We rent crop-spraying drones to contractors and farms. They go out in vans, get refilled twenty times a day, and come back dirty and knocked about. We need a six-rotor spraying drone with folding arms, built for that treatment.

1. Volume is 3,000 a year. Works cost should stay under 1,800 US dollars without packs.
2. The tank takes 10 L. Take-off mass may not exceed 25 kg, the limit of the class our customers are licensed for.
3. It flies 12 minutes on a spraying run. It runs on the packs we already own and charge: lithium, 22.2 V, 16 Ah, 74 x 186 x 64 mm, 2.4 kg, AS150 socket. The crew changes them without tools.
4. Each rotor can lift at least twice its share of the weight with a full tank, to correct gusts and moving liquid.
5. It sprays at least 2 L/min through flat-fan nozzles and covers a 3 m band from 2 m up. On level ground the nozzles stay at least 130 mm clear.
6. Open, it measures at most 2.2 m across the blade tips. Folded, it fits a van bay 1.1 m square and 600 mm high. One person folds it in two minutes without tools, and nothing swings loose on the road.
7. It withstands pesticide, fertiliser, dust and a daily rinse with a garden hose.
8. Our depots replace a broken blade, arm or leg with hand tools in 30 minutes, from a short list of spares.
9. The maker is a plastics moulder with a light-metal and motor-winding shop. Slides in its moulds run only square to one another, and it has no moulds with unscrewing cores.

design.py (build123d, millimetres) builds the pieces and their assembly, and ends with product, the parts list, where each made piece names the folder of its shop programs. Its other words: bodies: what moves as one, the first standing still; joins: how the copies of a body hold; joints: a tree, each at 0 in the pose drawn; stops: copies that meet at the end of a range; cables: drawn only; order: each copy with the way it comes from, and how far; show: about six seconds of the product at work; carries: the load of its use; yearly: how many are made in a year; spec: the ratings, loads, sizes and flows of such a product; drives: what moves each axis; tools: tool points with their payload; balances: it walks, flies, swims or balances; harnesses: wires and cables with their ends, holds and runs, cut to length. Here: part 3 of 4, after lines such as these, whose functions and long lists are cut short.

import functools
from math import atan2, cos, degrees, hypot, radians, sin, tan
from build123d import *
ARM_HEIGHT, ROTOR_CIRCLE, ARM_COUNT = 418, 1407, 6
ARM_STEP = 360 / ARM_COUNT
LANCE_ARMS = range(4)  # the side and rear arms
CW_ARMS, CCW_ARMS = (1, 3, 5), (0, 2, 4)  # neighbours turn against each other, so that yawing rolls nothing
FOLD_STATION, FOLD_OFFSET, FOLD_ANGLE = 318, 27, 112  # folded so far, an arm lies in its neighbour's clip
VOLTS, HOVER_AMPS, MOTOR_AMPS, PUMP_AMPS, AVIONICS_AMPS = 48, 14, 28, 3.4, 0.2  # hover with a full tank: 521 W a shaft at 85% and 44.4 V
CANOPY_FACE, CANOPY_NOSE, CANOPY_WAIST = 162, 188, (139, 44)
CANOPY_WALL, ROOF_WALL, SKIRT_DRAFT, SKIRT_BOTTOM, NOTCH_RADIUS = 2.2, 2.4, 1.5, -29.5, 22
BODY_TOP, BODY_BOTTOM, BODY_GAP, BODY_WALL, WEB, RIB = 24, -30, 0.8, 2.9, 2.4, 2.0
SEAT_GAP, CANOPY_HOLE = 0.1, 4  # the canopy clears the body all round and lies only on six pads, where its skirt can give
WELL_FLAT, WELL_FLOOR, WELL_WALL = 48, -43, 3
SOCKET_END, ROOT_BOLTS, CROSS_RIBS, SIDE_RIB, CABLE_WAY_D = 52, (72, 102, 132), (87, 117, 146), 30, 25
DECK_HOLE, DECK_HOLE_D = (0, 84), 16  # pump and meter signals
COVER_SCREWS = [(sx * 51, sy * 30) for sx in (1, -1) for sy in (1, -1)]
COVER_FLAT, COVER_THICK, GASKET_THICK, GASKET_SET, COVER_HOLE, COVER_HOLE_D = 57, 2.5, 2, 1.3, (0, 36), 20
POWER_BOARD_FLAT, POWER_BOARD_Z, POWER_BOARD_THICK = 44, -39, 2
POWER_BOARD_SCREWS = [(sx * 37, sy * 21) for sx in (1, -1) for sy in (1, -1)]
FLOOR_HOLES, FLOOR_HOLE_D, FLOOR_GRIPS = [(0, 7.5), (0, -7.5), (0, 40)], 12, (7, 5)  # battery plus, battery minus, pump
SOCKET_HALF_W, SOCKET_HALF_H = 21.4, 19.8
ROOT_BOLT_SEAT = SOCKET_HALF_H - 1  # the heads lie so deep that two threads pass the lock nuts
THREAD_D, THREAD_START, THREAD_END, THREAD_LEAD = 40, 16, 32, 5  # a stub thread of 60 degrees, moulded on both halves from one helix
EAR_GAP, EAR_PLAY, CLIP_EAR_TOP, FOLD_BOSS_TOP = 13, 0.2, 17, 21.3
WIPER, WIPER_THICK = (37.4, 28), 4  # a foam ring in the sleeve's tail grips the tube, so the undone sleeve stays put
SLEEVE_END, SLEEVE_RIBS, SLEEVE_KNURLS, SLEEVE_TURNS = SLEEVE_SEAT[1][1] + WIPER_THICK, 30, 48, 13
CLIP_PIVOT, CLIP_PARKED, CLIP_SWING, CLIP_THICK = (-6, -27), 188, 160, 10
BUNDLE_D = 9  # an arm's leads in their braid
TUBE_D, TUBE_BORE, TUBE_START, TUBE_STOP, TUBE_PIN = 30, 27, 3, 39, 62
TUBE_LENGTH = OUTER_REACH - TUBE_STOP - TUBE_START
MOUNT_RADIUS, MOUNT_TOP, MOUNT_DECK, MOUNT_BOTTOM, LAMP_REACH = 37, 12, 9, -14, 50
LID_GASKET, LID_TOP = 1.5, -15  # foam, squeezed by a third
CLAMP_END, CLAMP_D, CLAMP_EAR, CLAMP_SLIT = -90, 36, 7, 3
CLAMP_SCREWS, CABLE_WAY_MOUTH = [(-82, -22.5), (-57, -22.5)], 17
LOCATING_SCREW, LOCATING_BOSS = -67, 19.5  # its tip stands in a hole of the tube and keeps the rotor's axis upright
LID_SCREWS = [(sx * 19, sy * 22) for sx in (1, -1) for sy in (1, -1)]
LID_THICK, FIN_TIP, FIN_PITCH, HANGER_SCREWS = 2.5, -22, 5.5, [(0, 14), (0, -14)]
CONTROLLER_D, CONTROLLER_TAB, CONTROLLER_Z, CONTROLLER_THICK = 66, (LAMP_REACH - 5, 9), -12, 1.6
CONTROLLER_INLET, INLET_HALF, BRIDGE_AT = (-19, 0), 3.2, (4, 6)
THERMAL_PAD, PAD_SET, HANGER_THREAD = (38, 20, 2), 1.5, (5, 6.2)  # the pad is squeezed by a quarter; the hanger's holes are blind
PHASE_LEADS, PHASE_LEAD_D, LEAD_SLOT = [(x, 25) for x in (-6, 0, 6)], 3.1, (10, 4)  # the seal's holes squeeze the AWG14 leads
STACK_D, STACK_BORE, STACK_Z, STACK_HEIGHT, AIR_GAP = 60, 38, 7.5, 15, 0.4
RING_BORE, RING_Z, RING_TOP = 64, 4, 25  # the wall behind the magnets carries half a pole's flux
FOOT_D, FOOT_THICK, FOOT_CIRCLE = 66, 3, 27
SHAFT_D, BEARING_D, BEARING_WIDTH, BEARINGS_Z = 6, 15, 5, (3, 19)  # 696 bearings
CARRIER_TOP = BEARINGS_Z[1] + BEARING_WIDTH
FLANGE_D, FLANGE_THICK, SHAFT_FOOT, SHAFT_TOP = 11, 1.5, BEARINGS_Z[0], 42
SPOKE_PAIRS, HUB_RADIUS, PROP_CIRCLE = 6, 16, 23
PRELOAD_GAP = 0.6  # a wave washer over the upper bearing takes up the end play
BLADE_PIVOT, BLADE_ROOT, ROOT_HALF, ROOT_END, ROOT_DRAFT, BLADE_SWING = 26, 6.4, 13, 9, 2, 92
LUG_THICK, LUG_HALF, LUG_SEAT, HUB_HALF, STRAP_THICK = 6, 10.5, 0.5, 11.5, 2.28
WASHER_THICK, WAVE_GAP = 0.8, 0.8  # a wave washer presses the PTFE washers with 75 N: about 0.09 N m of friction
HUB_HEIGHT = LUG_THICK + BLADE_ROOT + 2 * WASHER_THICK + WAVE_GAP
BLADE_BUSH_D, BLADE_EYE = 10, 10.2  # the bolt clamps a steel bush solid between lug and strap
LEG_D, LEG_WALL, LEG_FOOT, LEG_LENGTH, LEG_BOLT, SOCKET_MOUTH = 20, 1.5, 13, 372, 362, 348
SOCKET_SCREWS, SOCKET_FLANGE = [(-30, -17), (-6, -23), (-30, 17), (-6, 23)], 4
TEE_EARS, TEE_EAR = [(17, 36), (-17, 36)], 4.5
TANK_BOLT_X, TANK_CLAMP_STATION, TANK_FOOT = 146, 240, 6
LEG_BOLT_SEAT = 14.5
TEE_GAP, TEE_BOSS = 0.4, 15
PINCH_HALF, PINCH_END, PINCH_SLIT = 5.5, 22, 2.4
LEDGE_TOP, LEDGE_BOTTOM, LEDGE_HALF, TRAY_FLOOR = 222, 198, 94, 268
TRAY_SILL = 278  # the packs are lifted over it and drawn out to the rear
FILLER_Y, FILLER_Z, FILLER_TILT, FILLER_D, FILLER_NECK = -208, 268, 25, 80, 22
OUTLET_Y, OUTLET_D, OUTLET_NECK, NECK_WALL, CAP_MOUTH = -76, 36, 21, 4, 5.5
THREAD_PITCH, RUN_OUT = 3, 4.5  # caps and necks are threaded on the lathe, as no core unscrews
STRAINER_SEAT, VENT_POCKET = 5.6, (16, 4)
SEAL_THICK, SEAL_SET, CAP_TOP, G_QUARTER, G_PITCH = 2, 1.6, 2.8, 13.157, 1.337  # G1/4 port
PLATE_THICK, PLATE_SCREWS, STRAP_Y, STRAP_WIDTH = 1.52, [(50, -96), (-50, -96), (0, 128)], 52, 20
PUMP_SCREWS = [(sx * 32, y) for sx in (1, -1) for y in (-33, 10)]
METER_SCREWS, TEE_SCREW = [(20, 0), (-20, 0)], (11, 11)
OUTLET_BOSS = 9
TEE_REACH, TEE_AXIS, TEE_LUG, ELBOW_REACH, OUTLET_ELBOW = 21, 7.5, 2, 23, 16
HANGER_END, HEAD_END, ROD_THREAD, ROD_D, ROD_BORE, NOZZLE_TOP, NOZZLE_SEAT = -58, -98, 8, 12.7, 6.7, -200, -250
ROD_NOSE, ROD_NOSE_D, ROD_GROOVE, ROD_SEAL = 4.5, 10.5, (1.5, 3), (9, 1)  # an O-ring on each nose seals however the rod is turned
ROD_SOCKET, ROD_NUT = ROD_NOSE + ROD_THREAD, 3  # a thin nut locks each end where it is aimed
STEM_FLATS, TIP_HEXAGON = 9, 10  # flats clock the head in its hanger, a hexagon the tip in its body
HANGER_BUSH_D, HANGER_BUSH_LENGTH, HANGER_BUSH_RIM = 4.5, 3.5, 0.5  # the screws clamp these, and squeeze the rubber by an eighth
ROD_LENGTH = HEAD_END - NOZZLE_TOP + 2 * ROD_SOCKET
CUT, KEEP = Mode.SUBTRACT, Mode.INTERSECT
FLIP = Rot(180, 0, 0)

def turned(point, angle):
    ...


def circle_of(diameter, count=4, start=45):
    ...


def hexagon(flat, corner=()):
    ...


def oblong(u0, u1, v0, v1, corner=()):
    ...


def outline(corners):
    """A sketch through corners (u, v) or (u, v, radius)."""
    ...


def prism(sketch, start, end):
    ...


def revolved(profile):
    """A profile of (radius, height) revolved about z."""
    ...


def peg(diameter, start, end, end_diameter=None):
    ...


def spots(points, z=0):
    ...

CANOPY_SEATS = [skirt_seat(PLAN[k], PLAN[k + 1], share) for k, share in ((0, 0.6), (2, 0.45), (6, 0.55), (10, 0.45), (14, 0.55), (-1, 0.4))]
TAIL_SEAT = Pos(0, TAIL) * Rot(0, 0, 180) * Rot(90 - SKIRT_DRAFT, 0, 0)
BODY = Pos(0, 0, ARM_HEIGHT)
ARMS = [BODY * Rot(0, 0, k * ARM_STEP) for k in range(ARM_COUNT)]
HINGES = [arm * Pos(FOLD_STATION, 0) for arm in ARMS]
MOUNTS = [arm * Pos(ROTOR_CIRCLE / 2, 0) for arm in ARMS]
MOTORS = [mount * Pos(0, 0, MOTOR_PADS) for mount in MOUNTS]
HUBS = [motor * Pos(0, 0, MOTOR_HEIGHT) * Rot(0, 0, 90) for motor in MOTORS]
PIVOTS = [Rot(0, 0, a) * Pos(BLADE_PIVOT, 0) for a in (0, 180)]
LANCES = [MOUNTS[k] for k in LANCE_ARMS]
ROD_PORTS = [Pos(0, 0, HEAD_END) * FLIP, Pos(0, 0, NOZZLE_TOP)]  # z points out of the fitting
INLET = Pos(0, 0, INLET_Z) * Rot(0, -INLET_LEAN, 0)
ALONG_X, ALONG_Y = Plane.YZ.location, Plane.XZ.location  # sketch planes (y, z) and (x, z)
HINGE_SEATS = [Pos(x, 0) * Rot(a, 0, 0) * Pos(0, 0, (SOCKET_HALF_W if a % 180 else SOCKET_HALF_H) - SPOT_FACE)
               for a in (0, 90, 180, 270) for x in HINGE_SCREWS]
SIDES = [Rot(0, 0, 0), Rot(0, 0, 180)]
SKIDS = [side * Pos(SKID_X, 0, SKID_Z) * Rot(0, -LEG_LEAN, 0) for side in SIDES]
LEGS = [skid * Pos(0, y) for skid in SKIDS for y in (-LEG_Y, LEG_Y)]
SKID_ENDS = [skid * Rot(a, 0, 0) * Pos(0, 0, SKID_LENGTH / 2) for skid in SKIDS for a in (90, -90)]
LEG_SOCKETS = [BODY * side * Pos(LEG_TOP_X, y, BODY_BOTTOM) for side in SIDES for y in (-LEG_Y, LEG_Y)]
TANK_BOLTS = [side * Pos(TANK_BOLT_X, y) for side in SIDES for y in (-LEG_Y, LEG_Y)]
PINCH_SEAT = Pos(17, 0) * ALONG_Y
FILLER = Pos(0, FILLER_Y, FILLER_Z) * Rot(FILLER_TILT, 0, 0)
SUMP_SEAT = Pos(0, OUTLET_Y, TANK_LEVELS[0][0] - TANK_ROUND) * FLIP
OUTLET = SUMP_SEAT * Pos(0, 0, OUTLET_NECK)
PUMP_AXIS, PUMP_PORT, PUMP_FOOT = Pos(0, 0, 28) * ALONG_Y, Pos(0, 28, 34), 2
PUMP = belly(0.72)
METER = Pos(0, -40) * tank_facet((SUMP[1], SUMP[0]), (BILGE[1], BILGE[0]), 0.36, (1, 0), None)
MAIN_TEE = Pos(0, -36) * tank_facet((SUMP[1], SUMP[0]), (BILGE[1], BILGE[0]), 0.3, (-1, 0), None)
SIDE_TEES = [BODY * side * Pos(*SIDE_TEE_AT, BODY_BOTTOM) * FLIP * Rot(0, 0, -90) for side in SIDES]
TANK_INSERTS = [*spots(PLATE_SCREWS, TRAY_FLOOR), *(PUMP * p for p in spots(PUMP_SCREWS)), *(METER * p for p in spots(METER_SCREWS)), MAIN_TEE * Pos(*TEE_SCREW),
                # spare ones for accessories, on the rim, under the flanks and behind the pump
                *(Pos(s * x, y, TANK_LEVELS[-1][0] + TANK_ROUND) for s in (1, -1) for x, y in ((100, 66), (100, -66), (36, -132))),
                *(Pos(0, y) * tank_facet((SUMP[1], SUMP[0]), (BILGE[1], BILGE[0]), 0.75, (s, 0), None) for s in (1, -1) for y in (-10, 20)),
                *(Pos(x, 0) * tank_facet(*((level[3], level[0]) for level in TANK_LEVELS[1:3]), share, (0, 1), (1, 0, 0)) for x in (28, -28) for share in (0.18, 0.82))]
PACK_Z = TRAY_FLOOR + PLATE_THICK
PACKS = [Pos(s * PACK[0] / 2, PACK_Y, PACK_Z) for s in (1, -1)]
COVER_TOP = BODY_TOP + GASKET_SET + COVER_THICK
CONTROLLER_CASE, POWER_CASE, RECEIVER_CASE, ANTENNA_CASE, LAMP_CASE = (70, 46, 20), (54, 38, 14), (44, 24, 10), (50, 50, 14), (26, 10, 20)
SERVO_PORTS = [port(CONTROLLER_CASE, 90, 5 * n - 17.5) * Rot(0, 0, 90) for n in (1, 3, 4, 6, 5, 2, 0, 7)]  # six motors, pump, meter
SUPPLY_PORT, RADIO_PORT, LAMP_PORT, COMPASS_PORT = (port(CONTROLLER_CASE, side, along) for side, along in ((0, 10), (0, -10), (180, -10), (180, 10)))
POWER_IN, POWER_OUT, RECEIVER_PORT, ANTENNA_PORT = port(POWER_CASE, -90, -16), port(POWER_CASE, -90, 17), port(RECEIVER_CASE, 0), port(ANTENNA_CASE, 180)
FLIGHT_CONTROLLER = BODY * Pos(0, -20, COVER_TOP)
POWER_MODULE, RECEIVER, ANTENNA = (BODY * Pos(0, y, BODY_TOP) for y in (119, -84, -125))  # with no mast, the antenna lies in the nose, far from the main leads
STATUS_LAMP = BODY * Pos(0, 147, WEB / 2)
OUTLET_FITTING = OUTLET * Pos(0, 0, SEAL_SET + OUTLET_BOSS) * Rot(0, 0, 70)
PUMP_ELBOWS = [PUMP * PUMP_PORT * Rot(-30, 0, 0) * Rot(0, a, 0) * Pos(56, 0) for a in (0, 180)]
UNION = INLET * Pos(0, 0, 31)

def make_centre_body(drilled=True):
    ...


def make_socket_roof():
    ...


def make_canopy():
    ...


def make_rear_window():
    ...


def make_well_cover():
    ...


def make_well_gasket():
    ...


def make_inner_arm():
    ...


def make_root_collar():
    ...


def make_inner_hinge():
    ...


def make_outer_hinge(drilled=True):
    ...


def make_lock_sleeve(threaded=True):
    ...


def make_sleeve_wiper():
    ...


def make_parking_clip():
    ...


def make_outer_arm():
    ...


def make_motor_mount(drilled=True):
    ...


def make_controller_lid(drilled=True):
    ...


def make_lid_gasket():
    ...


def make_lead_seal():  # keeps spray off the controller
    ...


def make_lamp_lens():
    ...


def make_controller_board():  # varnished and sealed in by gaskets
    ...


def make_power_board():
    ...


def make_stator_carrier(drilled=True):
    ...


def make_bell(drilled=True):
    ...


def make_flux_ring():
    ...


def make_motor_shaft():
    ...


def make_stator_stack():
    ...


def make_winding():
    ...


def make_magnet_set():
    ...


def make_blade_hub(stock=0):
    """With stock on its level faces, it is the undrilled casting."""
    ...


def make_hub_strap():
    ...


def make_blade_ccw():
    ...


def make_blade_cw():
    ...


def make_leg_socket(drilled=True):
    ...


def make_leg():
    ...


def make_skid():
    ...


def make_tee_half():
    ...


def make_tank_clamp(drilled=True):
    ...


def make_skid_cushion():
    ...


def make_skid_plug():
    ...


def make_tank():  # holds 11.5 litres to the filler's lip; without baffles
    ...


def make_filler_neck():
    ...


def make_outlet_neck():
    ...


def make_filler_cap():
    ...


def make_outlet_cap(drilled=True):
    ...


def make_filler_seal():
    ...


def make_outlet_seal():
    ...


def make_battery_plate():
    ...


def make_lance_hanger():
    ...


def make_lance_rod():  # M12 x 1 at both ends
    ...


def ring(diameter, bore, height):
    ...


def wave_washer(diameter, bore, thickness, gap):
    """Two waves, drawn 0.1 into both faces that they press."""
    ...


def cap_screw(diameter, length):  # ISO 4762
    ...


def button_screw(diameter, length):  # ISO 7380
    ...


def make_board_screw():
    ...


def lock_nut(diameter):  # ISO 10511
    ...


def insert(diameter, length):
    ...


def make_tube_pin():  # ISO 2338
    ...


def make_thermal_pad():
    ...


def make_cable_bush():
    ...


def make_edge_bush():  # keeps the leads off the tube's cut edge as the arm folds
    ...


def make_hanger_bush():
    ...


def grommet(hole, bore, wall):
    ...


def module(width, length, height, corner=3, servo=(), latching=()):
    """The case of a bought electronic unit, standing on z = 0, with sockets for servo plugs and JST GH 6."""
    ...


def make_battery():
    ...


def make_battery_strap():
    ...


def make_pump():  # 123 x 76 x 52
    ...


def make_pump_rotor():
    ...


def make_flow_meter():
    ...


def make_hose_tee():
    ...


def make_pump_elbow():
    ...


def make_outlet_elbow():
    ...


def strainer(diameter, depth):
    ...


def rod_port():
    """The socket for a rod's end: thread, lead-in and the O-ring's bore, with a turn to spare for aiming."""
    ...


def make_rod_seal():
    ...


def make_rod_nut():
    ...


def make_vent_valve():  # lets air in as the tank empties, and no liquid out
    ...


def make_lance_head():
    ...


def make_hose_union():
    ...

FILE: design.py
def make_nozzle_body():
    with BuildPart() as body:
        add(revolved([(0, NOZZLE_TOP), (10, NOZZLE_TOP), (10, NOZZLE_TOP - 9), (8, NOZZLE_TOP - 11), (8, NOZZLE_SEAT), (0, NOZZLE_SEAT)]))
        # the anti-drip valve and its knurled cap
        valve = Pos(0, 0, NOZZLE_TOP - 23) * Rot(0, -90, 0)
        add(valve * revolved([(0, 0), (7, 0), (7, 12), (13, 14), (13, 28), (9, 30), (8, 40, 2), (0, 40)]))
        add([valve * at * peg(3, 15, 27) for at in spots(circle_of(26, 8))])
        add([ROD_PORTS[1] * rod_port(), peg(7, NOZZLE_TOP, NOZZLE_SEAT), prism(outline(hexagon(TIP_HEXAGON / 2 + 0.05)), NOZZLE_SEAT, NOZZLE_SEAT + 2.2)], mode=CUT)
    return body.part


def make_nozzle_cap():
    with BuildPart() as cap:
        add(revolved([(8, 14), (12.5, 14), (12.5, -2), (10, -5), (5.1, -5), (5.1, -2), (8, -2)]))
        with PolarLocations(13, 6):
            add(prism(outline(oblong(-2, 2.5, -2, 2, (1,))), 0, 13))
    return cap.part


def make_nozzle_tip():  # every fan lies across the line of flight
    with BuildPart() as tip:
        add(revolved([(2.5, 0), (7.5, 0), (7.5, -2), (5, -2), (5, -10, 1.5), (0.6, -10), (0.6, -7), (2.5, -5)]))
        extrude(outline(hexagon(TIP_HEXAGON / 2)), 2)
        add(peg(5, 0, 2), mode=CUT)
        add(ALONG_X * prism(outline([(0, -8), (-1, -10.1), (1, -10.1)]), -6, 6), mode=CUT)
    return tip.part


if __name__ == "__main__":
    inner_arm, collar, inner_hinge, outer_hinge = make_inner_arm(), make_root_collar(), make_inner_hinge(), make_outer_hinge()
    roof, sleeve, clip, outer_arm = make_socket_roof(), make_lock_sleeve(), make_parking_clip(), make_outer_arm()
    mount, lid, lens, controller = make_motor_mount(), make_controller_lid(), make_lamp_lens(), make_controller_board()
    carrier, stack, winding, magnets = make_stator_carrier(), make_stator_stack(), make_winding(), make_magnet_set()
    bell, flux_ring, shaft, hub, strap = make_bell(), make_flux_ring(), make_motor_shaft(), make_blade_hub(), make_hub_strap()
    blade_cw, blade_ccw = make_blade_cw(), make_blade_ccw()
    socket, leg, skid, tee_half, tank_clamp = make_leg_socket(), make_leg(), make_skid(), make_tee_half(), make_tank_clamp()
    cushion, plug, battery, battery_strap = make_skid_cushion(), make_skid_plug(), make_battery(), make_battery_strap()
    hanger, head, rod, union = make_lance_hanger(), make_lance_head(), make_lance_rod(), make_hose_union()
    nozzle, nozzle_cap, tip, hose_tee, elbow = make_nozzle_body(), make_nozzle_cap(), make_nozzle_tip(), make_hose_tee(), make_pump_elbow()
    cap_screw, button_screw, lock_nut, insert, ring = map(functools.cache, (cap_screw, button_screw, lock_nut, insert, ring))
    board_screw, floor_grommet = make_board_screw(), grommet(FLOOR_HOLE_D, FLOOR_GRIPS[0], WELL_WALL)
    tube_pin, thermal_pad, cable_bush = make_tube_pin(), make_thermal_pad(), make_cable_bush()
    lead_seal, lid_gasket, hanger_bush = make_lead_seal(), make_lid_gasket(), make_hanger_bush()
    wiper, edge_bush, root_grommet = make_sleeve_wiper(), make_edge_bush(), grommet(CABLE_WAY_D, BUNDLE_D, SOCKET_END - WELL_FLAT)
    rod_seal, rod_nut = make_rod_seal(), make_rod_nut()
    bearing_spring, blade_spring = wave_washer(8.8, 6.2, 0.2, PRELOAD_GAP), wave_washer(19, 10.5, 0.45, WAVE_GAP)
    blade_z = LUG_THICK + WASHER_THICK
    tee_seats = [ALONG_X * at for at in spots(TEE_EARS)]

    assembly = Compound(children=[
        BODY * make_centre_body(),  # Centre body-1
        BODY * make_canopy(),  # Canopy-1
        BODY * TAIL_SEAT * make_rear_window(),  # Rear window-1
        *[BODY * seat * Pos(0, 0, -CANOPY_WALL - SEAT_GAP) * insert(3, 5) for seat in CANOPY_SEATS],  # Canopy insert
        *[BODY * seat * button_screw(3, 6) for seat in CANOPY_SEATS],  # Canopy screw
        BODY * Pos(0, 0, POWER_BOARD_Z) * make_power_board(),  # Power board-1
        *[BODY * at * board_screw for at in spots(POWER_BOARD_SCREWS, POWER_BOARD_Z + POWER_BOARD_THICK)],  # Board screw
        *[BODY * at * floor_grommet for at in spots(FLOOR_HOLES[:2], WELL_FLOOR)],  # Floor grommet
        BODY * Pos(*FLOOR_HOLES[2], WELL_FLOOR) * grommet(FLOOR_HOLE_D, FLOOR_GRIPS[1], WELL_WALL),  # Pump grommet-1
        BODY * Pos(*DECK_HOLE, BODY_TOP) * grommet(DECK_HOLE_D, 12, WEB),  # Deck grommet-1
        BODY * Pos(0, 0, BODY_TOP) * make_well_gasket(),  # Well gasket-1
        BODY * Pos(0, 0, COVER_TOP - COVER_THICK) * make_well_cover(),  # Well cover-1
        BODY * Pos(*COVER_HOLE, COVER_TOP) * grommet(COVER_HOLE_D, 16, COVER_THICK),  # Cover grommet-1
        *[BODY * at * insert(3, 5) for at in spots(COVER_SCREWS, BODY_TOP)],  # Cover insert
        *[BODY * at * button_screw(3, 8) for at in spots(COVER_SCREWS, COVER_TOP)],  # Cover screw
        FLIGHT_CONTROLLER * module(*CONTROLLER_CASE, servo=SERVO_PORTS, latching=[SUPPLY_PORT, RADIO_PORT, LAMP_PORT, COMPASS_PORT]),  # Flight controller-1
        POWER_MODULE * module(*POWER_CASE, latching=[POWER_OUT]),  # Power module-1
        RECEIVER * module(*RECEIVER_CASE, latching=[RECEIVER_PORT]),  # Receiver-1
        ANTENNA * module(*ANTENNA_CASE, 24),  # Satellite antenna-1
        STATUS_LAMP * module(*LAMP_CASE),  # Status lamp-1

        *[arm * Pos(SOCKET_END, 0) * inner_arm for arm in ARMS],  # Inner arm
        *[arm * roof for arm in ARMS],  # Socket roof

        *[arm * Pos(x, 0, ROOT_BOLT_SEAT) * cap_screw(4, 45) for arm in ARMS for x in ROOT_BOLTS],  # Root bolt
        *[arm * Pos(x, 0, -SOCKET_HALF_H) * FLIP * lock_nut(4) for arm in ARMS for x in ROOT_BOLTS],  # Root nut
        *[arm * Pos(CANOPY_FACE, 0) * ALONG_X * collar for arm in ARMS],  # Root collar
        *[arm * Pos(SOCKET_END, 0) * ALONG_X * root_grommet for arm in ARMS],  # Root grommet
        *[hinge * inner_hinge for hinge in HINGES],  # Inner hinge
        *[hinge * seat * button_screw(3, 6) for hinge in HINGES for seat in HINGE_SEATS],  # Hinge screw
        *[hinge * outer_hinge for hinge in HINGES],  # Outer hinge
        *[hinge * Pos(0, FOLD_OFFSET, FOLD_BOSS_TOP) * button_screw(5, 50) for hinge in HINGES],  # Fold bolt
        *[hinge * Pos(0, FOLD_OFFSET, -FOLD_BOSS_TOP) * FLIP * lock_nut(5) for hinge in HINGES],  # Fold nut
        *[hinge * ALONG_X * sleeve for hinge in HINGES],  # Lock sleeve
        *[hinge * ALONG_X * Pos(0, 0, SLEEVE_END - WIPER_THICK) * wiper for hinge in HINGES],  # Sleeve wiper
        *[hinge * Pos(*CLIP_PIVOT) * Rot(0, 0, CLIP_PARKED) * clip for hinge in HINGES],  # Parking clip
        *[hinge * Pos(*CLIP_PIVOT, CLIP_EAR_TOP) * cap_screw(3, 40) for hinge in HINGES],  # Clip bolt
        *[hinge * Pos(*CLIP_PIVOT, -CLIP_EAR_TOP) * FLIP * lock_nut(3) for hinge in HINGES],  # Clip nut
        *[hinge * Pos(TUBE_START, 0) * outer_arm for hinge in HINGES],  # Outer arm
        *[hinge * Pos(TUBE_START, 0) * ALONG_X * edge_bush for hinge in HINGES],  # Edge bush
        *[hinge * Pos(TUBE_PIN, 0, TUBE_BORE / 2 - 1.3) * tube_pin for hinge in HINGES],  # Tube pin

        *[at * mount for at in MOUNTS],  # Motor mount
        *[at * Pos(-TUBE_STOP, 0) * ALONG_X * cable_bush for at in MOUNTS],  # Cable bush
        *[at * Pos(*PHASE_LEADS[1], MOUNT_DECK) * lead_seal for at in MOUNTS],  # Lead seal
        *[at * p * cap_screw(3, 14) for at in MOUNTS for p in spots(CLAMP_SCREWS, CLAMP_EAR)],  # Clamp screw
        *[at * Pos(LOCATING_SCREW, 0, LOCATING_BOSS) * button_screw(3, 6) for at in MOUNTS],  # Locating screw
        *[at * Pos(0, 0, CONTROLLER_Z) * controller for at in MOUNTS],  # Controller board
        *[at * Pos(*BRIDGE_AT, CONTROLLER_Z - THERMAL_PAD[2]) * thermal_pad for at in MOUNTS],  # Thermal pad
        *[at * Pos(0, 0, LID_TOP) * lid_gasket for at in MOUNTS],  # Lid gasket
        *[at * lid for at in MOUNTS],  # Controller lid
        *[at * p * FLIP * button_screw(3, 12) for at in MOUNTS for p in spots(LID_SCREWS, LID_TOP - LID_THICK)],  # Lid screw
        *[at * Pos(LAMP_REACH, 0, MOUNT_BOTTOM) * ALONG_X * lens for at in MOUNTS],  # Lamp lens
        *[at * p * FLIP * cap_screw(3, 12) for at in MOUNTS for p in spots(circle_of(FOOT_CIRCLE), MOUNT_DECK)],  # Motor screw
        *[at * carrier for at in MOTORS],  # Stator carrier
        *[at * Pos(0, 0, STACK_Z) * stack for at in MOTORS],  # Stator stack
        *[at * Pos(0, 0, STACK_Z) * winding for at in MOTORS],  # Winding
        *[at * Pos(0, 0, z) * ring(BEARING_D, 9.3, BEARING_WIDTH) for at in MOTORS for z in BEARINGS_Z],  # Bearing outer ring
        *[at * Pos(0, 0, z) * ring(8.9, SHAFT_D, BEARING_WIDTH) for at in MOTORS for z in BEARINGS_Z],  # Bearing inner ring
        *[at * shaft for at in MOTORS],  # Motor shaft
        *[at * Pos(0, 0, CARRIER_TOP) * bearing_spring for at in MOTORS],  # Bearing wave washer
        *[at * Pos(0, 0, SHAFT_FOOT) * FLIP * ring(9, 3.2, WASHER_THICK) for at in MOTORS],  # Shaft washer
        *[at * Pos(0, 0, SHAFT_FOOT - WASHER_THICK) * FLIP * button_screw(3, 6) for at in MOTORS],  # Shaft screw
        *[at * bell for at in MOTORS],  # Bell
        *[at * Pos(0, 0, RING_Z) * flux_ring for at in MOTORS],  # Flux ring
        *[at * Pos(0, 0, STACK_Z) * magnets for at in MOTORS],  # Magnet set
        *[at * hub for at in HUBS],  # Blade hub
        *[at * Pos(0, 0, HUB_HEIGHT) * strap for at in HUBS],  # Hub strap
        *[at * p * button_screw(3, 25) for at in HUBS for p in spots(circle_of(PROP_CIRCLE), HUB_HEIGHT + STRAP_THICK)],  # Hub screw
        *[at * p * Pos(0, 0, HUB_HEIGHT + STRAP_THICK) * button_screw(5, 18) for at in HUBS for p in PIVOTS],  # Blade bolt
        *[at * p * Pos(0, 0, LUG_THICK) * ring(BLADE_BUSH_D, 5.1, HUB_HEIGHT - LUG_THICK) for at in HUBS for p in PIVOTS],  # Blade bush
        *[at * p * Pos(0, 0, z) * ring(20, BLADE_EYE, WASHER_THICK) for at in HUBS for z in (LUG_THICK, blade_z + BLADE_ROOT) for p in PIVOTS],  # Blade washer
        *[at * p * Pos(0, 0, HUB_HEIGHT - WAVE_GAP) * blade_spring for at in HUBS for p in PIVOTS],  # Blade wave washer
        *[at * p * Pos(0, 0, blade_z + BLADE_ROOT / 2) * blade_cw for at in [HUBS[k] for k in CW_ARMS] for p in PIVOTS],  # Blade CW
        *[at * p * Pos(0, 0, blade_z + BLADE_ROOT / 2) * blade_ccw for at in [HUBS[k] for k in CCW_ARMS] for p in PIVOTS],  # Blade CCW

        *[at * socket for at in LEG_SOCKETS],  # Leg socket
        *[at * p * FLIP * insert(4, 8) for at in LEG_SOCKETS for p in spots(SOCKET_SCREWS)],  # Socket insert
        *[at * p * FLIP * cap_screw(4, 12) for at in LEG_SOCKETS for p in spots(SOCKET_SCREWS, -SOCKET_FLANGE)],  # Socket screw
        *[at * Pos(0, 0, LEG_FOOT) * leg for at in LEGS],  # Leg
        *[at * Pos(0, 0, LEG_BOLT) * ALONG_Y * Pos(0, 0, LEG_BOLT_SEAT) * cap_screw(4, 35) for at in LEGS],  # Leg bolt
        *[at * Pos(0, 0, LEG_BOLT) * ALONG_Y * FLIP * Pos(0, 0, LEG_BOLT_SEAT) * lock_nut(4) for at in LEGS],  # Leg nut
        *[at * skid for at in SKIDS],  # Skid
        *[at * side * tee_half for at in LEGS for side in SIDES],  # Tee half
        *[at * seat * Pos(0, 0, TEE_EAR) * cap_screw(3, 14) for at in LEGS for seat in tee_seats],  # Tee screw
        *[at * seat * FLIP * Pos(0, 0, TEE_EAR) * lock_nut(3) for at in LEGS for seat in tee_seats],  # Tee nut
        *[at * ALONG_X * Pos(0, 0, TEE_BOSS) * cap_screw(3, 35) for at in LEGS],  # Skid bolt
        *[at * ALONG_X * FLIP * Pos(0, 0, TEE_BOSS) * lock_nut(3) for at in LEGS],  # Skid nut
        *[at * cushion for at in SKID_ENDS],  # Skid cushion
        *[at * plug for at in SKID_ENDS],  # Skid plug
        *[at * Pos(0, 0, TANK_CLAMP_STATION) * tank_clamp for at in LEGS],  # Tank clamp
        *[at * Pos(0, 0, TANK_CLAMP_STATION) * PINCH_SEAT * Pos(0, 0, PINCH_HALF) * cap_screw(3, 16) for at in LEGS],  # Pinch screw
        *[at * Pos(0, 0, TANK_CLAMP_STATION) * PINCH_SEAT * FLIP * Pos(0, 0, PINCH_HALF) * lock_nut(3) for at in LEGS],  # Pinch nut

        Location() * make_tank(),  # Tank-1
        FILLER * make_filler_neck(),  # Filler neck-1
        SUMP_SEAT * make_outlet_neck(),  # Outlet neck-1
        *[at * Pos(0, 0, LEDGE_BOTTOM - 1.2) * FLIP * button_screw(5, 40) for at in TANK_BOLTS],  # Tank bolt
        *[at * Pos(0, 0, LEDGE_BOTTOM) * FLIP * ring(15, 5.3, 1.2) for at in TANK_BOLTS],  # Tank washer
        *[at * Pos(0, 0, LEDGE_TOP + TANK_FOOT) * lock_nut(5) for at in TANK_BOLTS],  # Tank nut
        *[at * insert(4, 6) for at in TANK_INSERTS],  # Tank insert
        FILLER * Pos(0, 0, FILLER_NECK + SEAL_SET) * make_filler_cap(),  # Filler cap-1
        FILLER * Pos(0, 0, FILLER_NECK + SEAL_SET + VENT_POCKET[1]) * make_vent_valve(),  # Vent valve-1
        FILLER * Pos(0, 0, FILLER_NECK + SEAL_SET - SEAL_THICK) * make_filler_seal(),  # Filler seal-1
        FILLER * Pos(0, 0, FILLER_NECK + 5 - STRAINER_SEAT) * strainer(FILLER_D - 2 * NECK_WALL, 45),  # Filler strainer-1
        OUTLET * Pos(0, 0, SEAL_SET) * make_outlet_cap(),  # Outlet cap-1
        OUTLET * Pos(0, 0, SEAL_SET - SEAL_THICK) * make_outlet_seal(),  # Outlet seal-1
        OUTLET * Pos(0, 0, 5 - STRAINER_SEAT) * strainer(OUTLET_D - 2 * NECK_WALL, 14),  # Outlet strainer-1
        OUTLET_FITTING * make_outlet_elbow(),  # Outlet elbow-1
        Pos(0, 0, TRAY_FLOOR) * make_battery_plate(),  # Battery plate-1
        *[at * button_screw(4, 8) for at in spots(PLATE_SCREWS, PACK_Z)],  # Plate screw
        *[at * battery for at in PACKS],  # Battery
        *[Pos(0, y, PACK_Z) * battery_strap for y in (STRAP_Y, -STRAP_Y)],  # Battery strap
        PUMP * make_pump(),  # Pump-1
        PUMP * PUMP_AXIS * make_pump_rotor(),  # Pump rotor-1
        *[PUMP * at * button_screw(4, 8) for at in spots(PUMP_SCREWS, PUMP_FOOT)],  # Pump screw
        PUMP_ELBOWS[0] * elbow,  # Suction elbow-1
        PUMP_ELBOWS[1] * elbow,  # Delivery elbow-1
        METER * make_flow_meter(),  # Flow meter-1
        *[METER * at * button_screw(4, 8) for at in spots(METER_SCREWS, PUMP_FOOT)],  # Meter screw
        *[at * hose_tee for at in (MAIN_TEE, *SIDE_TEES)],  # Hose tee
        *[at * Pos(*TEE_SCREW, TEE_LUG) * button_screw(4, 8) for at in (MAIN_TEE, *SIDE_TEES)],  # Fitting screw
        *[at * Pos(*TEE_SCREW) * insert(4, 8) for at in SIDE_TEES],  # Fitting insert

        *[at * hanger for at in LANCES],  # Lance hanger
        *[at * p * hanger_bush for at in LANCES for p in spots(HANGER_SCREWS, FIN_TIP)],  # Hanger bush
        *[at * p * FLIP * button_screw(3, 8) for at in LANCES for p in spots(HANGER_SCREWS, FIN_TIP - HANGER_BUSH_LENGTH - HANGER_BUSH_RIM)],  # Hanger screw
        *[at * head for at in LANCES],  # Lance head
        *[at * UNION * union for at in LANCES],  # Hose union
        *[at * Pos(0, 0, NOZZLE_TOP - ROD_SOCKET) * rod for at in LANCES],  # Lance rod
        *[at * p * Pos(0, 0, sum(ROD_GROOVE) / 2 - ROD_SOCKET) * rod_seal for at in LANCES for p in ROD_PORTS],  # Rod seal
        *[at * p * rod_nut for at in LANCES for p in ROD_PORTS],  # Rod nut
        *[at * nozzle for at in LANCES],  # Nozzle body
        *[MOUNTS[k] * Pos(0, 0, NOZZLE_SEAT) * Rot(0, 0, -k * ARM_STEP) * tip for k in LANCE_ARMS],  # Nozzle tip
        *[at * Pos(0, 0, NOZZLE_SEAT) * nozzle_cap for at in LANCES],  # Nozzle cap
    ])


# ---------------------------------------------------------------- product

UP, DOWN = [0, 0, 1], [0, 0, -1]
EACH_ARM = range(ARM_COUNT)


def point(place, x=0, y=0, z=0):
    return [round(v, 4) for v in (place * Pos(x, y, z)).position]


def way(place, x=0, y=0, z=0):
    return [round(v, 6) for v in ((place * Pos(x, y, z)).position - place.position).normalized()]


def every(name, count):
    return [f"{name}-{n + 1}" for n in range(count)]


def of(k, *names):
    """The copies that belong to the k-th arm or leg; a name may come with its number of copies there."""
    counted = [n if isinstance(n, tuple) else (n, 1) for n in names]
    return [f"{name}-{k * count + n + 1}" for name, count in counted for n in range(count)]


def blades(k):
    return of(CW_ARMS.index(k), ("Blade CW", 2)) if k in CW_ARMS else of(CCW_ARMS.index(k), ("Blade CCW", 2))


def put(copies, side=UP, travel=60):
    return {"put": [copies] if isinstance(copies, str) else copies, "from": side, "travel": travel}


def thread(male, diameter, pitch, place, start, end):
    return {"male": male, "d": diameter, "pitch": pitch, "from": point(place, z=start), "to": point(place, z=end)}


def made(material, finish, *names, **more):
    return {name: {"folder": name.lower().replace(" ", "_"), "material": material, "finish": finish, **more} for name in names}


def unit(name, material, finish, grams, **more):
    return {"bought": name, "material": material, "finish": finish, "grams": grams, **more}


HERE, NYLON, BLACK, ANODISED, PAINTED = Location(), "#1d1d1f plastic", "#151515 rubber", "black anodised", "#262628 paint"
PUMP_NAME = "diaphragm pump with brushless motor and controller 48 V 150 W 5 L/min 0.35 MPa IP67"
STANDARD = {
    "ISO7380 M3x6": ["Canopy screw", "Hinge screw", "Shaft screw", "Locating screw"], "ISO7380 M3x8": ["Cover screw", "Hanger screw"], "ISO7380 M3x12": ["Lid screw"],
    "ISO7380 M3x25": ["Hub screw"], "ISO7380 M4x8": ["Plate screw", "Pump screw", "Meter screw", "Fitting screw"], "ISO7380 M5x18": ["Blade bolt"],
    "ISO7380 M5x40": ["Tank bolt"], "ISO4762 M3x12": ["Motor screw"], "ISO4762 M3x14": ["Clamp screw", "Tee screw"], "ISO4762 M3x16": ["Pinch screw"],
    "ISO4762 M3x35": ["Skid bolt"], "ISO4762 M3x40": ["Clip bolt"], "ISO4762 M4x12": ["Socket screw"], "ISO4762 M4x35": ["Leg bolt"],
    "ISO4762 M4x45": ["Root bolt"], "ISO7380 M5x50": ["Fold bolt"], "TAPPING 2.9x9.5": ["Board screw"],
    "ISO10511 M3": ["Clip nut", "Tee nut", "Skid nut", "Pinch nut"], "ISO10511 M4": ["Root nut", "Leg nut"], "ISO7040 M5": ["Fold nut", "Tank nut"],
    "ISO2338 3x5": ["Tube pin"], "BEARING 696-2RS": ["Bearing outer ring", "Bearing inner ring"]}
INSERTS = {"INSERT M3x5": ["Canopy insert", "Cover insert"], "INSERT M4x8": ["Socket insert", "Fitting insert"], "INSERT M4x6": ["Tank insert"]}

PIECES = {
    **made("PA6-GF30", NYLON, "Centre body", "Socket roof", "Well cover", "Inner hinge", "Outer hinge", "Lock sleeve", "Leg socket", "Tee half", "Tank clamp"),
    **made("PA6-GF30", "#38383a plastic", "Blade CW", "Blade CCW"),
    **made("PA6", NYLON, "Parking clip"),
    **made("PC-ABS", "#2b52c0 plastic", "Canopy"),
    **made("PC", "clear", "Rear window"),
    **made("PC", "#5cd040 plastic", "Lamp lens"),
    **made("HDPE", "#f2f2f0 plastic", "Tank"),
    **made("HDPE", "#f2f2f0 plastic", "Outlet neck", threads=[thread(True, OUTLET_D, THREAD_PITCH, HERE, 2 + RUN_OUT, OUTLET_NECK - 5.5)]),
    **made("HDPE", "#f2f2f0 plastic", "Filler neck", threads=[thread(True, FILLER_D, THREAD_PITCH, HERE, 2 + RUN_OUT, FILLER_NECK - 5.5)]),
    **made("PP", NYLON, "Filler cap", threads=[thread(False, FILLER_D, THREAD_PITCH, HERE, CAP_MOUTH + 2 - FILLER_NECK, -RUN_OUT)]),
    **made("PP", NYLON, "Outlet cap", threads=[thread(False, OUTLET_D, THREAD_PITCH, HERE, CAP_MOUTH + 2 - OUTLET_NECK, -RUN_OUT),
                                               thread(False, G_QUARTER, G_PITCH, HERE, 0, OUTLET_BOSS)]),
    **made("rubber EPDM", BLACK, "Root collar", "Filler seal", "Outlet seal", "Skid plug", "Lance hanger", "Lead seal"),
    **made("foam", BLACK, "Skid cushion", "Well gasket", "Lid gasket", "Sleeve wiper"),
    **made("aluminium 6061-T6", ANODISED, "Inner arm", "Leg", "Skid", "Hub strap"),
    **made("aluminium 6061-T6", ANODISED, "Lance rod",
           threads=[thread(True, 12, 1, tip, ROD_NOSE, ROD_SOCKET + ROD_NUT + 2) for tip in (HERE, Pos(0, 0, ROD_LENGTH) * FLIP)]),
    **made("aluminium 5052-H32", ANODISED, "Battery plate"),
    **made("aluminium A380", PAINTED, "Motor mount", "Controller lid", "Stator carrier"),
    **made("aluminium A380", "#19191a paint", "Bell", "Blade hub"),
    **made("mild steel S235", "#3a3b3e paint", "Flux ring"),
    **made("stainless steel 420", "stainless steel", "Motor shaft"),
    **made("FR4", "#17181a plastic", "Power board"),
    **made("FR4", "green plastic", "Controller board"),
    **{name: {"bought": size, "finish": "stainless steel"} for size, names in STANDARD.items() for name in names},
    **{name: {"bought": size} for size, names in INSERTS.items() for name in names},
    "Outer arm": unit("roll-wrapped carbon fibre tube 30 x 27, cut to length and drilled", "carbon fibre", "#2a2a28 plastic", 72),
    "Stator stack": unit("motor stator stack 6015, 24 slots, 3.6 mm teeth, 0.2 mm silicon steel, epoxy coated", "electrical steel M270-35A", "#4f7f2c paint", 122),
    "Winding": unit("enamelled copper wire, three-phase motor winding 48 V 180 rpm/V", "copper", "copper", 62),
    "Magnet set": unit("motor rotor magnet set, 28 arcs N45SH on a spacer ring", "steel", "nickel", 31),
    "Thermal pad": unit("silicone thermal pad 38 x 20 x 2", "silicone", "grey rubber", 4),
    "Blade washer": unit("PTFE thrust washer 20 x 10.2 x 0.8", "PTFE", NYLON, 0.4),
    "Blade bush": unit("stainless spacer bush 10 x 5.1 x 8.8", "stainless steel 304", "stainless steel", 4),
    "Shaft washer": unit("large washer ISO 7093 3.2 x 9 x 0.8", "stainless steel 304", "stainless steel", 0.35),
    "Bearing wave washer": unit("bearing preload wave washer 6.2 x 8.8 x 0.2, two waves, 1.2 high when free, 11 N at 0.6", "stainless spring steel 301", "stainless steel", 0.05, flexible=True),
    "Blade wave washer": unit("wave spring washer 10.5 x 19 x 0.45, two waves, 1.6 high when free, 75 N at 0.8", "stainless spring steel 301", "stainless steel", 0.7, flexible=True),
    "Hanger bush": unit("flanged stainless spacer bush 4.5 x 3.2 x 3.5", "stainless steel 304", "stainless steel", 0.4),
    "Tank washer": unit("large washer ISO 7093 5.3 x 15 x 1.2", "stainless steel 304", "blackened steel", 1.5),
    "Cable bush": unit("flanged EPDM cable bush 17 x 9", "rubber EPDM", BLACK, 1.4),
    "Root grommet": unit("slit EPDM grommet 25 x 9", "rubber EPDM", BLACK, 3.8),
    "Edge bush": unit("flanged nylon tube end bush 27 x 24 x 8", "PA6", NYLON, 1.5),
    "Floor grommet": unit("EPDM grommet 12 x 7", "rubber EPDM", BLACK, 0.7),
    "Pump grommet": unit("EPDM grommet 12 x 5", "rubber EPDM", BLACK, 0.7),
    "Deck grommet": unit("EPDM grommet 16 x 12", "rubber EPDM", BLACK, 1),
    "Cover grommet": unit("EPDM grommet 20 x 16", "rubber EPDM", BLACK, 1.3),
    "Flight controller": unit("agricultural flight controller with gyros and barometer 5 V 3 W", "aluminium 6061-T6", PAINTED, 85),
    "Power module": unit("power module 48 V to 5 V 3 A with fuse and low-voltage protection", "aluminium 6061-T6", PAINTED, 40),
    "Receiver": unit("radio receiver 2.4 GHz 5 V 0.5 W", "ABS", NYLON, 14),
    "Satellite antenna": unit("GNSS antenna with compass 5 V 0.5 W", "ABS", "white plastic", 40),
    "Status lamp": unit("status LED module 5 V 0.5 W", "PC", "white plastic", 8),
    "Battery": unit("lithium polymer battery pack 6S 22.2 V 16 Ah with protection, thermistor and anti-spark AS150 socket", "ABS", "#101010 plastic", 2400),
    "Battery strap": unit("hook-and-loop webbing strap 20 x 500", "fabric", "black fabric", 10),
    "Pump": unit(PUMP_NAME, "PA6-GF30", NYLON, 310),
    "Pump rotor": unit(PUMP_NAME, "stainless steel 304", "stainless steel", 80),
    "Flow meter": unit("turbine flow meter 0.3 to 6 L/min 5 V, push-in 10", "acetal (POM)", NYLON, 30),
    "Suction elbow": unit("push-in elbow 10", "acetal (POM)", NYLON, 12),
    "Delivery elbow": unit("push-in reducing elbow 10 to 8", "acetal (POM)", NYLON, 12),
    "Outlet elbow": unit("push-in elbow G1/4 to 10 with O-ring", "acetal (POM)", NYLON, 16, threads=[thread(True, G_QUARTER, G_PITCH, HERE, 0, -8)]),
    "Hose tee": unit("push-in tee 8 with mounting lug", "acetal (POM)", "#23307a plastic", 11),
    "Hose union": unit("push-in union 8", "acetal (POM)", "#23307a plastic", 5),
    "Filler strainer": unit("filler basket strainer 72", "PP", "white plastic", 14),
    "Outlet strainer": unit("outlet strainer 28", "PP", "white plastic", 2),
    "Lance head": unit("spray lance inlet fitting M12x1 with 8 mm stem", "acetal (POM)", NYLON, 13, threads=[thread(False, 12, 1, ROD_PORTS[0], 0, -ROD_THREAD - 0.5)]),
    "Nozzle body": unit("nozzle body with anti-drip valve M12x1", "acetal (POM)", NYLON, 24,
                        threads=[thread(False, 12, 1, ROD_PORTS[1], 0, -ROD_THREAD - 0.5), thread(True, 16, 1.5, HERE, NOZZLE_SEAT, NOZZLE_SEAT + 14)]),
    "Rod seal": {"bought": "ORING 9x1", "material": "rubber FKM", "finish": BLACK},
    "Rod nut": unit("thin panel nut M12x1, 15 across flats, 3 high", "stainless steel 304", "stainless steel", 2, threads=[thread(False, 12, 1, HERE, 0, ROD_NUT)]),
    "Vent valve": unit("duckbill check valve with 16 mm flange", "rubber FKM", BLACK, 1.2),
    "Nozzle cap": unit("nozzle cap M16x1.5 with gasket", "acetal (POM)", "#3cb83a plastic", 8, threads=[thread(False, 16, 1.5, HERE, 14, 0)]),
    "Nozzle tip": unit("flat fan nozzle tip 110-015", "acetal (POM)", "#3cb83a plastic", 1),
}

BODIES, JOINS, JOINTS, STOPS, DRIVES = {"frame": ["Centre body-1"]}, [], [], [], []
SLEEVE_OPEN = 360 * SLEEVE_TURNS
for k in EACH_ARM:
    n, following = k + 1, (k + 1) % ARM_COUNT + 1
    lance = of(k, "Lance hanger", ("Hanger bush", 2), ("Hanger screw", 2), "Lance head", "Hose union", "Lance rod", ("Rod seal", 2), ("Rod nut", 2),
               "Nozzle body", "Nozzle tip", "Nozzle cap") if k in LANCE_ARMS else []
    BODIES[f"arm {n}"] = lance + of(k, "Outer hinge", "Outer arm", "Tube pin", "Motor mount", "Cable bush", ("Clamp screw", 2), "Controller board",
                                    "Thermal pad", "Controller lid", "Lid gasket", "Lead seal", "Edge bush", "Locating screw",
                                    ("Lid screw", 4), "Lamp lens", ("Motor screw", 4), "Stator carrier", "Stator stack", "Winding", ("Bearing outer ring", 2))
    BODIES[f"sleeve {n}"], BODIES[f"clip {n}"] = of(k, "Lock sleeve", "Sleeve wiper"), of(k, "Parking clip")
    BODIES[f"rotor {n}"] = of(k, "Bell", "Flux ring", "Magnet set", "Motor shaft", "Shaft washer", "Shaft screw", "Bearing wave washer", ("Bearing inner ring", 2),
                              "Blade hub", "Hub strap", ("Hub screw", 4), ("Blade bolt", 2), ("Blade bush", 2), ("Blade washer", 4), ("Blade wave washer", 2))
    JOINS += [[*of(k, a, b), how] for a, b, how in [
        ("Root collar", "Inner arm", "press"), ("Outer arm", "Outer hinge", "glue"), ("Tube pin", "Outer hinge", "glue"), ("Motor mount", "Outer arm", "clamp"),
        ("Lamp lens", "Motor mount", "glue"), ("Cable bush", "Motor mount", "press"), ("Thermal pad", "Controller board", "glue"),
        ("Lead seal", "Motor mount", "press"), ("Stator stack", "Stator carrier", "glue"), ("Winding", "Stator stack", "linked"),
        ("Magnet set", "Flux ring", "glue"), ("Edge bush", "Outer arm", "glue"), ("Sleeve wiper", "Lock sleeve", "glue"),
        ("Flux ring", "Bell", "press"), ("Motor shaft", "Bell", "press"),  # both with retaining compound as well
        *([("Lance head", "Lance hanger", "press"), ("Hose union", "Lance head", "press")] if lance else [])]]  # the union grips by its collet
    # medium threadlocker holds and seals every screw in a tapped metal hole
    JOINS += [[screw, *of(k, tapped_piece), "glue"] for screws, tapped_piece in [
        (("Hub screw", 4), "Bell"), (("Blade bolt", 2), "Blade hub"), (("Motor screw", 4), "Stator carrier"), (("Clamp screw", 2), "Motor mount"),
        ("Shaft screw", "Motor shaft"), ("Locating screw", "Motor mount"),
        (("Lid screw", 4), "Motor mount"), (("Hinge screw", 8), "Inner arm"), *([(("Hanger screw", 2), "Controller lid")] if lance else [])] for screw in of(k, screws)]
    JOINS += [[outer, f"Stator carrier-{n}", "press"] for outer in of(k, ("Bearing outer ring", 2))]
    JOINTS += [
        {"name": f"fold {n}", "type": "hinge", "on": "frame", "moves": f"arm {n}", "at": point(HINGES[k], y=FOLD_OFFSET), "axis": UP, "range": [0, FOLD_ANGLE],
         "after": {f"sleeve {n}": SLEEVE_OPEN, f"sleeve {following}": SLEEVE_OPEN, f"fold {following}": 58}, "holds_by": of(k, "Lock sleeve", "Inner hinge")},
        # the sleeve leaves its thread after four turns and is slid the rest of the way along the tube
        {"name": f"sleeve {n}", "type": "screw", "on": f"arm {n}", "moves": f"sleeve {n}", "at": point(HINGES[k]), "axis": way(HINGES[k], 1),
         "pitch": THREAD_LEAD, "range": [0, SLEEVE_OPEN], "comes_out": True},
        {"name": f"clip {n}", "type": "hinge", "on": "frame", "moves": f"clip {n}", "at": point(HINGES[k], *CLIP_PIVOT), "axis": UP, "range": [0, CLIP_SWING],
         "holds_by": of(k, "Parking clip", "Inner hinge")},
        {"name": f"rotor {n}", "type": "hinge", "on": f"arm {n}", "moves": f"rotor {n}", "at": point(MOTORS[k], z=STACK_Z), "axis": UP}]
    for side, copy, pivot, washer in zip("ab", blades(k), PIVOTS, of(k, ("Blade washer", 4))):
        BODIES[f"blade {n}{side}"] = [copy]
        JOINTS.append({"name": f"blade {n}{side}", "type": "hinge", "on": f"rotor {n}", "moves": f"blade {n}{side}", "at": point(HUBS[k] * pivot, z=HUB_HEIGHT / 2),
                       "axis": UP, "range": [-BLADE_SWING, BLADE_SWING], "holds_by": [washer, copy]})
    STOPS += [{"joint": f"fold {n}", "at": 0, "between": of(k, "Outer arm", "Inner hinge")},
              {"joint": f"fold {n}", "at": FOLD_ANGLE, "between": of(k, "Outer hinge", "Inner hinge")}]
    # 180 rpm/V gives 0.053 N m/A: 28 A without end, 66 A at peak; 8,640 rpm unloaded
    DRIVES.append({"joint": f"rotor {n}", "by": of(k, "Stator stack", "Magnet set"), "rated": 1.45, "peak": 3.4, "speed": 8640 * 6})

BODIES["filler cap"], BODIES["pump rotor"] = ["Filler cap-1", "Filler seal-1", "Vent valve-1"], ["Pump rotor-1"]
JOINTS += [
    {"name": "filler cap", "type": "screw", "on": "frame", "moves": "filler cap", "at": point(FILLER), "axis": way(FILLER, z=1),
     "pitch": THREAD_PITCH, "range": [0, 1440], "comes_out": True},
    {"name": "pump", "type": "hinge", "on": "frame", "moves": "pump rotor", "at": point(PUMP * PUMP_AXIS), "axis": way(PUMP * PUMP_AXIS, z=1)}]
DRIVES.append({"joint": "pump", "by": ["Pump-1", "Pump rotor-1"], "rated": 0.25, "peak": 0.4, "speed": 3500 * 6})
JOINS += [[fitting, f"Leg-{k + 1}", "clamp"] for k in range(len(LEGS)) for fitting in of(k, ("Tee half", 2), "Tank clamp")]
# the knurled inserts are melted in
JOINS += [[copy, "Centre body-1", "press"] for copy in every("Canopy insert", 6) + every("Cover insert", 4) + every("Socket insert", 16) + every("Fitting insert", 2)]
JOINS += [[copy, "Tank-1", "press"] for copy in every("Tank insert", len(TANK_INSERTS))]
JOINS += [[f"{name} neck-1", "Tank-1", "weld"] for name in ("Filler", "Outlet")]
JOINS += [[f"{name}-1", "Centre body-1", "glue"] for name in ("Power module", "Receiver", "Satellite antenna", "Status lamp")]  # adhesive pads
JOINS += [["Flight controller-1", "Well cover-1", "glue"], ["Rear window-1", "Canopy-1", "glue"], *([copy, "Filler cap-1", "press"] for copy in BODIES["filler cap"][1:])]
JOINS += [[strap, pack, "tie"] for strap in every("Battery strap", 2) for pack in every("Battery", 2)]  # drawn tight through the plate's slots and closed by hook and loop
JOINS += [[copy, "Pump-1", "press"] for copy in ("Suction elbow-1", "Delivery elbow-1")]  # they grip by their collets
JOINS += [[copy, f"Skid-{k + 1}", "press"] for k in range(2) for copy in of(k, ("Skid cushion", 2), ("Skid plug", 2))]


def arm_steps(k):
    n, out, inward = k + 1, way(ARMS[k], 1), way(ARMS[k], -1)
    outer, inner, screws = of(k, ("Bearing outer ring", 2)), of(k, ("Bearing inner ring", 2)), of(k, ("Hinge screw", 8))
    return [
        put(of(k, "Inner arm")), put(of(k, "Socket roof")), put(of(k, ("Root bolt", 3))), put(of(k, ("Root nut", 3)), DOWN, 25),
        put(of(k, "Root collar"), out, 150), put(of(k, "Inner hinge"), out, 70),
        *(put(screws[i:i + 2], way(HINGES[k] * HINGE_SEATS[i], z=1), 12) for i in range(0, 8, 2)),
        put(of(k, "Parking clip"), way(ARMS[k], y=-1), 30), put(of(k, "Clip bolt")), put(of(k, "Clip nut"), DOWN, 25),
        {"group": f"outer arm {n}", "steps": [{"put": of(k, "Outer hinge")}, put(of(k, "Outer arm"), out, 80), put(of(k, "Tube pin"), UP, 12),
                                              put(of(k, "Edge bush"), inward, 25)]},
        put(f"@outer arm {n}", out, 70), put(of(k, "Fold bolt")), put(of(k, "Fold nut"), DOWN, 25),
        {"group": f"sleeve {n}", "steps": [{"put": of(k, "Lock sleeve")}, put(of(k, "Sleeve wiper"), out, 15)]},
        {"put": [f"@sleeve {n}"], "path": [[travel * v for v in out] for travel in (5 * THREAD_LEAD, TUBE_LENGTH)], "lead": THREAD_LEAD, "at": point(HINGES[k])},
        # each rotor is balanced with epoxy putty inside its bell before it goes on its stator
        {"group": f"rotor {n}", "steps": [{"put": of(k, "Bell")}, put(of(k, "Motor shaft")), put(of(k, "Flux ring"), DOWN), put(of(k, "Magnet set"), DOWN)]},
        # a drive is wired and closed on the bench, and comes to its arm with its leads and plugs
        {"group": f"drive {n}", "steps": [
            {"put": of(k, "Stator stack")}, {"put": of(k, "Winding"), "in_place": "wound"}, put(of(k, "Stator carrier"), DOWN),
            # the shaft slides through the upper bearing; the lower one is then pressed in by its outer ring
            put([outer[1], inner[1]]), put(of(k, "Bearing wave washer")), put(f"@rotor {n}"), put([outer[0], inner[0]], DOWN),
            *(put(of(k, name), DOWN) for name in ("Shaft washer", "Shaft screw", "Motor mount", ("Motor screw", 4))), put(of(k, "Cable bush"), inward),
            *(put(of(k, name), DOWN) for name in ("Lead seal", "Lamp lens", "Controller board", "Thermal pad", "Lid gasket", "Controller lid", ("Lid screw", 4)))]},
        put(f"@drive {n}", out, 70), put(of(k, "Locating screw")), put(of(k, ("Clamp screw", 2))),
        {"put": of(k, "Root grommet"), "path": [[8 * v for v in inward], [0, 0, 50]]}]


def gear_steps(side):
    skid = SKIDS[side]
    down, out, back, fore, aft = way(skid, z=-1), way(skid, 1), way(skid, -1), way(skid, y=-1), way(skid, y=1)
    halves, cushions, plugs = of(side, ("Tee half", 4)), of(side, ("Skid cushion", 2)), of(side, ("Skid plug", 2))
    return [
        put(of(side, ("Leg", 2)), down), put(of(side, ("Tank clamp", 2)), down, 250),
        put(of(side, ("Leg bolt", 2), ("Pinch screw", 2)), fore, 45), put(of(side, ("Leg nut", 2), ("Pinch nut", 2)), aft, 15),
        put(halves[1::2], back, 30), put(of(side, "Skid"), out, 30), put(halves[0::2], out, 30),
        put(of(side, ("Tee screw", 4), ("Skid bolt", 2)), out, 45), put(of(side, ("Tee nut", 4), ("Skid nut", 2)), back, 15),
        put(cushions[0], fore, 190), put(cushions[1], aft, 190), put(plugs[0], fore, 25), put(plugs[1], aft, 25)]


def lance_steps(k):
    return [
        {"group": f"lance {k + 1}", "steps": [
            {"put": of(k, "Lance rod")}, *(put(copy, side, 25) for name in ("Rod nut", "Rod seal") for copy, side in zip(of(k, (name, 2)), (UP, DOWN))),
            put(of(k, "Lance head"), UP, 30), put(of(k, "Hose union"), way(MOUNTS[k] * INLET, z=1), 20),
            *(put(of(k, name), DOWN, 30) for name in ("Nozzle body", "Nozzle tip", "Nozzle cap"))]},
        put(f"@lance {k + 1}", DOWN, 40)]


TANK_INSERT_COPIES, WASHERS = every("Tank insert", len(TANK_INSERTS)), [of(k, ("Blade washer", 4)) for k in EACH_ARM]

ORDER = [
    {"put": ["Centre body-1"]},
    put(every("Cover insert", 4)), put(every("Socket insert", 16) + every("Fitting insert", 2), DOWN),
    *(put(of(k, "Canopy insert"), way(seat, z=1), 15) for k, seat in enumerate(CANOPY_SEATS)),
    put([*every("Floor grommet", 2), "Pump grommet-1"], DOWN, 15), put("Deck grommet-1"), put("Power board-1", UP, 80), put(every("Board screw", 4), UP, 80),
    *(step for k in EACH_ARM for step in arm_steps(k)),
    put(every("Leg socket", 4), DOWN), put(every("Socket screw", 16), DOWN, 20),
    put(every("Hose tee", 3)[1:], DOWN, 20), put(every("Fitting screw", 3)[1:], DOWN, 20),
    *gear_steps(0), *gear_steps(1),
    {"group": "filler cap", "steps": [{"put": ["Filler cap-1"]}, put(["Filler seal-1", "Vent valve-1"], way(FILLER, z=-1), 30)]},
    {"group": "tank", "steps": [
        {"put": ["Tank-1"]}, put("Filler neck-1", way(FILLER, z=1)), *(put(copy, way(at, z=1), 15) for copy, at in zip(TANK_INSERT_COPIES, TANK_INSERTS)),
        put("Battery plate-1"), put(every("Plate screw", 3)),
        *(put(f"Outlet {name}-1", DOWN, 30) for name in ("neck", "strainer", "seal", "cap", "elbow")),
        put(["Pump-1", "Pump rotor-1"], way(PUMP, z=1)), put(every("Pump screw", 4), way(PUMP, z=1)),
        *(put(f"{name} elbow-1", way(at, 1), 20) for name, at in zip(("Suction", "Delivery"), PUMP_ELBOWS)),
        put("Flow meter-1", way(METER, z=1), 20), put(every("Meter screw", 2), way(METER, z=1), 20),
        put("Hose tee-1", way(MAIN_TEE, z=1), 20), put("Fitting screw-1", way(MAIN_TEE, z=1), 20),
        *(put(copy, way(FILLER, z=1)) for copy in ("Filler strainer-1", "@filler cap"))]},
    *(put(of(k, ("Tank nut", 2)), way(side, -1), 25) for k, side in enumerate(SIDES)),
    put("@tank", DOWN, 320), put(every("Tank washer", 4), DOWN, 20), put(every("Tank bolt", 4), DOWN),
    put(every("Lance hanger", 4), DOWN), put(every("Hanger bush", 8), DOWN), put(every("Hanger screw", 8), DOWN),
    *(step for k in LANCE_ARMS for step in lance_steps(k)),
    put("Well gasket-1"), put("Well cover-1"), put("Cover grommet-1"), put(every("Cover screw", 4)),
    put([f"{name}-1" for name in ("Flight controller", "Power module", "Receiver", "Satellite antenna", "Status lamp")]),
    put("Canopy-1", UP, 120), put("Rear window-1", way(TAIL_SEAT, z=1), 15),
    *(put(of(k, "Canopy screw"), way(seat, z=1), 15) for k, seat in enumerate(CANOPY_SEATS)),
    *({"put": [copy], "path": [[0, 0, TRAY_SILL + 1 - PACK_Z], [0, 320, 0]]} for copy in every("Battery", 2)),
    {"put": every("Battery strap", 2), "in_place": "threaded"},
    put(every("Blade hub", 6)), put(every("Blade bush", 12)), put([w for four in WASHERS for w in four[:2]]), put([b for k in EACH_ARM for b in blades(k)]),
    put([w for four in WASHERS for w in four[2:]]), put(every("Blade wave washer", 12)), put(every("Hub strap", 6)),
    put(every("Hub screw", 24) + every("Blade bolt", 12)),
]


# ---------------------------------------------------------------- wiring and hoses
# 44.4 V (50.4 full), two 6S packs in series; 88 A spraying with a full tank, 45 A empty, 170 A for seconds in a climb:
#   anti-spark AS150 plugs, which are the isolator, and AWG6 leads to the power board
#   six motor controllers, each 28 A without end and 80 A at peak, by XT60 and the arm harnesses; each feeds its motor by three phase leads
#   pump, 3.4 A, behind a 5 A fuse, by an inline XT30 and the spray harness
#   power module, behind a 2 A fuse, by XT30; both fuses break 1,500 A
# 5 V, 3 A from the power module: flight controller, and from it receiver, antenna, status lamp and flow meter
# 12 V and 3.3 V on each motor controller: gate drivers, lamp, processor
# The flight controller throttles motors and pump by pulses; the radio's emergency stop takes these away.


def end(copy, by, seat, **more):
    return {"on": copy, "by": by, "at": point(seat), "out": way(seat, z=1), "row": way(seat, 1), **more}


def hold(seat, **how):
    return {**how, "at": point(seat), "along": way(seat, z=1)}


def signals(a, b, *cores, gauge=26):
    """Thin wires from pin to like pin; a core is (net, colour, amps), or None for a free pin."""
    return [[core[0], f"{a}.{pin}", f"{b}.{pin}", f"AWG{gauge} {core[1]}", core[2]] for pin, core in enumerate(cores, 1) if core]


def through_cover(slot):
    """Two points that lead a wire up through its own place in the well cover's grommet."""
    x, y = turned((4.4, 0), slot * ARM_STEP) if slot is not None else (0, 0)
    return [point(BODY, COVER_HOLE[0] + x, COVER_HOLE[1] + y, z) for z in (BODY_TOP - 4, COVER_TOP + 5)]


def floor_grip(k, grommet_copy):
    """A grommet in the well's floor grips its lead and takes the pull off the solder joint."""
    return hold(BODY * Pos(*FLOOR_HOLES[k], WELL_FLOOR - WELL_WALL / 2) * FLIP, by=grommet_copy, after="Board screw-1")


def inline(seat, mates):
    return {"by": "XT30", "at": point(seat), "out": way(seat, z=1), "row": way(seat, 1), "mates": mates}


def arm_harnesses(k):
    n, arm, board = k + 1, ARMS[k], f"Controller board-{k + 1}"
    # threaded through the bush and soldered while the board is still outside its housing; the slack is drawn back as the board goes in
    # gripped at both ends of the arm; past the root bolts, then in a loose coil that pays out as the arm folds
    coil = [point(arm, 190 + 40 * i, *turned((8, 0), 90 * i)) for i in range(12)]
    return [
        {"name": f"Arm {n}", "after": f"Lamp lens-{n}",
         "ends": {"esc": {"board": board, "ref": "J1", "out": way(arm, -1, 0, 1)}, "power": {"board": "Power board-1", "ref": f"J{n}", "after": f"Root grommet-{n}"},
                  "fc": end(PILOT, "Dupont 3", SERVO_SOCKETS[k], after=PILOT, keyed="numbered sleeve")},
         "holds": {"seal": hold(MOUNTS[k] * Pos(-TUBE_STOP, 0) * ALONG_X, by=f"Cable bush-{n}", after=board),
                   "root": hold(arm * Pos((WELL_FLAT + SOCKET_END) / 2, 0) * ALONG_X, by=f"Root grommet-{n}", after=f"Root grommet-{n}")},
         "runs": [{"via": ["power", 34, point(arm, 27, 0, -2.5), "root"], "dressed": True},
                  {"via": ["root", 660, *(point(arm, x, 8.5) for x in ROOT_BOLTS), *coil, "seal"], "cover": "braid"},
                  {"via": ["seal", 20, point(MOUNTS[k], -30, 0, -2.3), "esc"], "dressed": True},
                  {"via": ["root", 120, point(arm, 28, 0, 12), *through_cover(k), "fc"], "cover": "twisted"}],
         "wires": [["GND", "power.1", "esc.1", "AWG12 silicone black", MOTOR_AMPS], ["VBAT", "power.2", "esc.2", "AWG12 silicone red", MOTOR_AMPS],
                   # the servo plug's middle pin is the 5 V rail, and stays empty
                   ["GND", "fc.1", "esc.3", "AWG26 silicone black", 0.01], ["THROTTLE", "fc.3", "esc.4", "AWG26 silicone white", 0.01]]},
        {"name": f"Phases {n}", "after": f"Lamp lens-{n}",
         "ends": {"esc": {"board": board, "ref": "J2", "out": way(arm, 0, -2, 1)},
                  "motor": end(f"Winding-{n}", "lead", MOTORS[k] * Pos(*PHASE_LEADS[1], STACK_Z - 3.4) * FLIP, pitch=PHASE_LEADS[2][0])},
         "runs": [["esc", 90, *(point(MOUNTS[k], *p) for p in ((-6, 8, -4), (0, -4, -1.5), (7, 6, 0), (0, 21, 4))), "motor"]],
         "wires": signals("esc", "motor", *((net, f"silicone {colour}", MOTOR_AMPS) for net, colour in zip("UVW", ("blue", "yellow", "orange"))), gauge=14)}]
